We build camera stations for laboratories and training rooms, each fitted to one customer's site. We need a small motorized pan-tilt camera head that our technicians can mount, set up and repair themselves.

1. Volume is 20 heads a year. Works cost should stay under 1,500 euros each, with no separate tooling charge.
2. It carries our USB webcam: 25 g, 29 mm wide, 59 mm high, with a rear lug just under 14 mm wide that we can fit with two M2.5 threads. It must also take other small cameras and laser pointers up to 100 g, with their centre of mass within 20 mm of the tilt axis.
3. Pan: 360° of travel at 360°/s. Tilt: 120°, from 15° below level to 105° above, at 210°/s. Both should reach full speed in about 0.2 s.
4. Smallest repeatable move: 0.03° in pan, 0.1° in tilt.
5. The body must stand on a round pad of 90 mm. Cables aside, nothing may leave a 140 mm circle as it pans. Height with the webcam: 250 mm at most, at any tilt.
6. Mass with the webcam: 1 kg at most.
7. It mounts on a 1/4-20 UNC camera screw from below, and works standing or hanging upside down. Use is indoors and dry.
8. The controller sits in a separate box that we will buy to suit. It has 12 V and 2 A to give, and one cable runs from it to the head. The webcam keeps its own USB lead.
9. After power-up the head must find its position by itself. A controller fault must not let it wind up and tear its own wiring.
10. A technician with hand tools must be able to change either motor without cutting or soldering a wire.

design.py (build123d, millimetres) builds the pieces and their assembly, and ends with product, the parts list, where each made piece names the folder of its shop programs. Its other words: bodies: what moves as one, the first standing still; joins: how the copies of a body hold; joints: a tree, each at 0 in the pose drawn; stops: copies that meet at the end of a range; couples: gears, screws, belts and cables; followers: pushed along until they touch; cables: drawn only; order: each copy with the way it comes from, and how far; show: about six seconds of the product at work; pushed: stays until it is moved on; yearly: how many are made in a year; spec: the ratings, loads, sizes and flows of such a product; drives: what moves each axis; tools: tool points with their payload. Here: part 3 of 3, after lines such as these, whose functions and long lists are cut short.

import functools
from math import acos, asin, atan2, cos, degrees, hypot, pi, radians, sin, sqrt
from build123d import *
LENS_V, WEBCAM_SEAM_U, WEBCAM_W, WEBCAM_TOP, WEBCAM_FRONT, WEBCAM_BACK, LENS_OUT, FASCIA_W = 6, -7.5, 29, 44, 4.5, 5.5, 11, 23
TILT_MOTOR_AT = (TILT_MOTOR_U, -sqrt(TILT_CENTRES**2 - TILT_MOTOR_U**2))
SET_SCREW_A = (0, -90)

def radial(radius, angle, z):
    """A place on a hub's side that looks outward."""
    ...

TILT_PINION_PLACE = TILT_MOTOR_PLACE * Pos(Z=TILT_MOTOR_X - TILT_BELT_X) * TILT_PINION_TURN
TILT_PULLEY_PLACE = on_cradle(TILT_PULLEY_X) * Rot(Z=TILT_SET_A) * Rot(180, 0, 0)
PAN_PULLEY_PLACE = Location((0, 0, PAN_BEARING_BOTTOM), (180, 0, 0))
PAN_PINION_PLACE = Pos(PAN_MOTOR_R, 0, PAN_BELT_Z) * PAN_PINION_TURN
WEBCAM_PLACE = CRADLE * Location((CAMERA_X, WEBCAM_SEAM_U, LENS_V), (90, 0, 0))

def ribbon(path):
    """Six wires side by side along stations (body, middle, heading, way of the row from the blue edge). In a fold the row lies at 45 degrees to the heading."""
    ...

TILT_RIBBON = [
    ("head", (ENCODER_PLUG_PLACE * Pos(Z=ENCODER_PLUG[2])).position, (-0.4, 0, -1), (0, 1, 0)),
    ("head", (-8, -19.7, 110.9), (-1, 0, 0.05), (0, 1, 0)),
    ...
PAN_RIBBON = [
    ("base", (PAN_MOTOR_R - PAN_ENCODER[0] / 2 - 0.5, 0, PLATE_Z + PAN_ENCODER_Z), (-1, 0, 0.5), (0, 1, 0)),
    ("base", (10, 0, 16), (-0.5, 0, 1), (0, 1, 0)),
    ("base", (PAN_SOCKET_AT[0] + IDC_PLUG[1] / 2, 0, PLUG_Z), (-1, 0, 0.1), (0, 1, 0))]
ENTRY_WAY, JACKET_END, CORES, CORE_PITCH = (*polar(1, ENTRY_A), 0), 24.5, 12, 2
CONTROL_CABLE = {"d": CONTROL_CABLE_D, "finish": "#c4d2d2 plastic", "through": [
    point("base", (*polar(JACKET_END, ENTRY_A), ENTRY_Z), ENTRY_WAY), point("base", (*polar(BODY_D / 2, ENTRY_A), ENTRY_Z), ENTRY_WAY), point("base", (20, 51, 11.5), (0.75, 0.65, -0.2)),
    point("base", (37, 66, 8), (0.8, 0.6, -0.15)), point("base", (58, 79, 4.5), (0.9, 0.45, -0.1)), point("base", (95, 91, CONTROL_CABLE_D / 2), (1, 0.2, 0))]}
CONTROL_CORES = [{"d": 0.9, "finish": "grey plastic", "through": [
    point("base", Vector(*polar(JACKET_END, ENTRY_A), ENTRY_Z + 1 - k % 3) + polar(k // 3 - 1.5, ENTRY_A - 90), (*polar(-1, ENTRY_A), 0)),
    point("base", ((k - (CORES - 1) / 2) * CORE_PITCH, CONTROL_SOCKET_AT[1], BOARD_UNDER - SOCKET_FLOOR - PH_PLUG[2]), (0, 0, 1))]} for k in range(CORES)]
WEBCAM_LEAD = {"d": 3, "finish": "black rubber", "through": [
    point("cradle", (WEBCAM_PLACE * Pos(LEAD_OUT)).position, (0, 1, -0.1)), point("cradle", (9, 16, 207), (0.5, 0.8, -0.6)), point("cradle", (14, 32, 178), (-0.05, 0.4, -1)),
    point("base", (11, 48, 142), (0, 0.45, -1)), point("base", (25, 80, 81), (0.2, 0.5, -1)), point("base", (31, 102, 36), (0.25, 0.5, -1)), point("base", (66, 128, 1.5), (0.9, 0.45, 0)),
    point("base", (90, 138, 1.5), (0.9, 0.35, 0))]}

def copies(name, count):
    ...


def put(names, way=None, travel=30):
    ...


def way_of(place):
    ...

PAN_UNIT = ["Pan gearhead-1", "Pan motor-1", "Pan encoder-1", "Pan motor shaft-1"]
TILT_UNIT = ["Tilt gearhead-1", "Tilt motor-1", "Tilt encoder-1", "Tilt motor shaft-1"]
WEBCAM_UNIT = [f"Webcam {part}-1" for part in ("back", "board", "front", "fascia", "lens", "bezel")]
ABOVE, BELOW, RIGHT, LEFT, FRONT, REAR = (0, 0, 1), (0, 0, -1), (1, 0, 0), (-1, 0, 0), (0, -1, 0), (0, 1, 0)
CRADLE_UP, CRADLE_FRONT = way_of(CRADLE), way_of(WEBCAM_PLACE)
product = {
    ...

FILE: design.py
    # Pan: 3.8 mN m x 33 x 48/18 at 76%, 5,280 rpm, 0.004 deg a count. Tilt: 1.3 mN m x 67 x 32/14 at 71%, 5,360 rpm, 0.009 deg a count.
    # Each motor is drawn out by a spring balance at its gearhead and then locked: pan with 18 N, 5.8 from the gearhead's face, tilt with 15 N, 6.3 from it. Neither belt slackens at rated torque.
    "drives": [
        {"joint": "pan", "by": ["Pan gearhead-1", "Pan motor shaft-1"], "rated": 0.25, "peak": 0.45, "speed": 360, "brake": False},
        {"joint": "tilt", "by": ["Tilt gearhead-1", "Tilt motor shaft-1"], "rated": 0.14, "peak": 0.3, "speed": 210, "brake": False},
    ],
    "tools": [{"on": "Camera holder-1", "at": (WEBCAM_PLACE * Pos(Z=LENS_OUT)).position, "payload_kg": 0.1}],
    # The separate control box (12 V 2 A supply, controller, two H-bridges, and a stop switch that cuts both bridges) is left out. By the control cable, 11 cores and a shield, to J1:
    #   12 V pan bridge, 0.35 A rated and limited to 0.7 A: J1.4 and 5 - J3.1 and 6 - pan ribbon - pan motor
    #   12 V tilt bridge, 0.15 A rated and limited to 0.35 A: J1.8 and 9 - J2.1 and 6 - tilt ribbon, coiled under the cap - socket in the tilt encoder - tilt motor
    #   5 V 50 mA from the box: J1.1 and 2 - both encoders (J2 and J3, pins 2 and 5) and the home sensor U1
    #   to the controller's inputs: home sensor on J1.3, pan encoder A and B on J1.6 and 7, tilt encoder A and B on J1.10 and 11; J1.12 is the shield
    # Tilt homes by a low-current stall on its down stop. Neither axis has a brake. The webcam takes 5 V from a computer by its own USB lead.
    "cables": [*ribbon(TILT_RIBBON), *ribbon(PAN_RIBBON), CONTROL_CABLE, *CONTROL_CORES, WEBCAM_LEAD],
    # The pan belt slides onto its pulley before the loose flange, and the plain pinion slides into it; with the motor out, it also lifts over that flange.
    # The tilt belt is looped over the flanged pinion first, and slides onto the plain pulley as the housing goes on.
    # The tilt ribbon goes in ready folded, with both plugs on: under the ribbon clamp, then coiled on the open deck, under the carrier clamp, and up through the cap as that is lowered.
    "order": [
        put("Base tube-1"), put("Grommet-1", ENTRY_WAY, 15),
        {"group": "pan drive", "steps": [
            put("Bearing housing-1"), put("Fixed stop pin-1", ABOVE), put(["Pan bearing outer ring-1", "Pan bearing inner ring-1"], ABOVE),
            {"group": "spindle", "steps": [put("Pan spindle-1"), put("Hub pin-1", ABOVE)]}, put("@spindle", ABOVE, 60),
            put("Pan spacer-1", BELOW), put(["Pan bearing outer ring-2", "Pan bearing inner ring-2"], BELOW),
            {"group": "inner clamp", "steps": [put("Ribbon clamp-1"), put("Ribbon pad-1", REAR, 10)]}, put("@inner clamp", FRONT), put(copies("Clamp screw", 2), FRONT),
            put("Deck-1", ABOVE), put(copies("Deck screw", 3), ABOVE),
            put("Pan pulley-1", BELOW), put("Pan belt-1", BELOW), put("Pulley flange-1", BELOW), put("Home vane-1", BELOW), put("Spindle nut-1", BELOW),
            *[put(name, way_of(PAN_PULLEY_PLACE * radial(1, a, 0)), 8) for name, a in zip(copies("Pan set screw", 2), SET_SCREW_A)],
            put([*copies("Post", 2), *copies("Standoff", 3)], BELOW),
            {"group": "board", "steps": [put("Junction board-1"), put("Home sensor-1", ABOVE), put(["Control socket-1", *copies("Ribbon socket", 2)], BELOW)]},
            put("@board", BELOW, 50), put([*copies("Board screw", 2), "Clip standoff-1"], BELOW),
            {"group": "pan motor", "steps": [put("Motor plate-1"), put(PAN_UNIT, BELOW), put(copies("Pan motor screw", 3), ABOVE), put("Pan pinion-1", ABOVE),
                                             put("Pinion set screw-1", way_of(PAN_PINION_PLACE * radial(1, 0, 0)), 10)]},
            put("@pan motor", BELOW, 60), put(copies("Plate screw", 2), BELOW, 60), put(copies("Ribbon plug", 2), BELOW)]},
        put("@pan drive", ABOVE, 90), put(copies("Rim screw", 6)[3:], ABOVE), put("Control plug-1", BELOW), put("Cable clip-1", BELOW), put("Cable clip screw-1", BELOW),
        {"group": "bottom", "steps": [put("Bottom plate-1"), put("Tripod insert-1", ABOVE)]}, put("@bottom", BELOW), put(copies("Rim screw", 3), BELOW),
        put("Stop ring-1", ABOVE), put("Coil carrier-1", ABOVE),
        {"group": "outer clamp", "steps": [put("Carrier clamp-1"), put("Ribbon pad-2", LEFT, 10)]}, put("@outer clamp", RIGHT), put(copies("Carrier screw", 2), RIGHT),
        {"group": "turret", "steps": [
            put("Upright-1"), put("Guide pin-1", LEFT), put(["Tilt bearing outer ring-1", "Tilt bearing inner ring-1"], RIGHT),
            put("Foot plate-1", BELOW), put(copies("Upright screw", 2), BELOW),
            {"group": "cap", "steps": [put("Cap-1"), put("Cap stop pin-1", ABOVE)]}, put("@cap", BELOW), put("Cap screw-1", ABOVE)]},
        put("@turret", ABOVE), put(copies("Hub screw", 3), ABOVE),
        {"group": "cradle", "steps": [
            put("Cradle arm-1"), put("Stop screw-1", LEFT), put("Tilt shaft-1", LEFT), put(copies("Arm screw", 3), RIGHT),
            put("Cradle shelf-1", -CRADLE_UP), put(copies("Shelf screw", 2), -CRADLE_UP),
            {"group": "holder", "steps": [put("Camera holder-1"), put("Holder pin-1", -CRADLE_UP)]}, put("@holder", CRADLE_UP, 50), put(copies("Holder screw", 2), -CRADLE_UP)]},
        put("@cradle", RIGHT, 40), put("Tilt spacer-1", LEFT), put(["Tilt bearing outer ring-2", "Tilt bearing inner ring-2"], LEFT),
        put("Tilt pulley-1", LEFT), put("End washer-1", LEFT), put("End screw-1", LEFT), put("Tilt set screw-1", way_of(TILT_PULLEY_PLACE * radial(1, 0, 0)), 10),
        {"group": "tilt motor", "steps": [put("Belt housing-1"), put(TILT_UNIT, RIGHT), put(copies("Tilt motor screw", 2), LEFT), put("Tilt pinion-1", LEFT),
                                          put("Pinion set screw-2", way_of(TILT_PINION_PLACE * radial(1, 0, 0)), 10),
                                          {"put": ["Tilt belt-1"], "path": [[0, *TILT_MOTOR_AT], [-20, 0, 0]]}]},
        put("@tilt motor", LEFT, 60), put(copies("Housing screw", 2), LEFT), put("Lip screw-1", FRONT),
        put("Belt cover-1", LEFT), put(copies("Cover screw", 4), LEFT), put("Encoder plug-1", BELOW, 6),
        {"group": "camera", "steps": [put(WEBCAM_UNIT), put(copies("Camera insert", 2), -CRADLE_FRONT, 10)]}, put("@camera", CRADLE_FRONT, 40), put(copies("Camera screw", 2), -CRADLE_FRONT),
    ],
    "show": [{"move": {"pan": 70, "tilt": -20}, "seconds": 1}, {"move": {"pan": -130, "tilt": 25}, "seconds": 2}, {"move": {"pan": -30, "tilt": 80}, "seconds": 1.5}, {"move": {"pan": 0, "tilt": 0}, "seconds": 1.5}],
    "spec": {"grams": 825, "volts": 12, "watts": 5.5, "mates": [["Tripod insert-1", "1/4-20"]]},
}
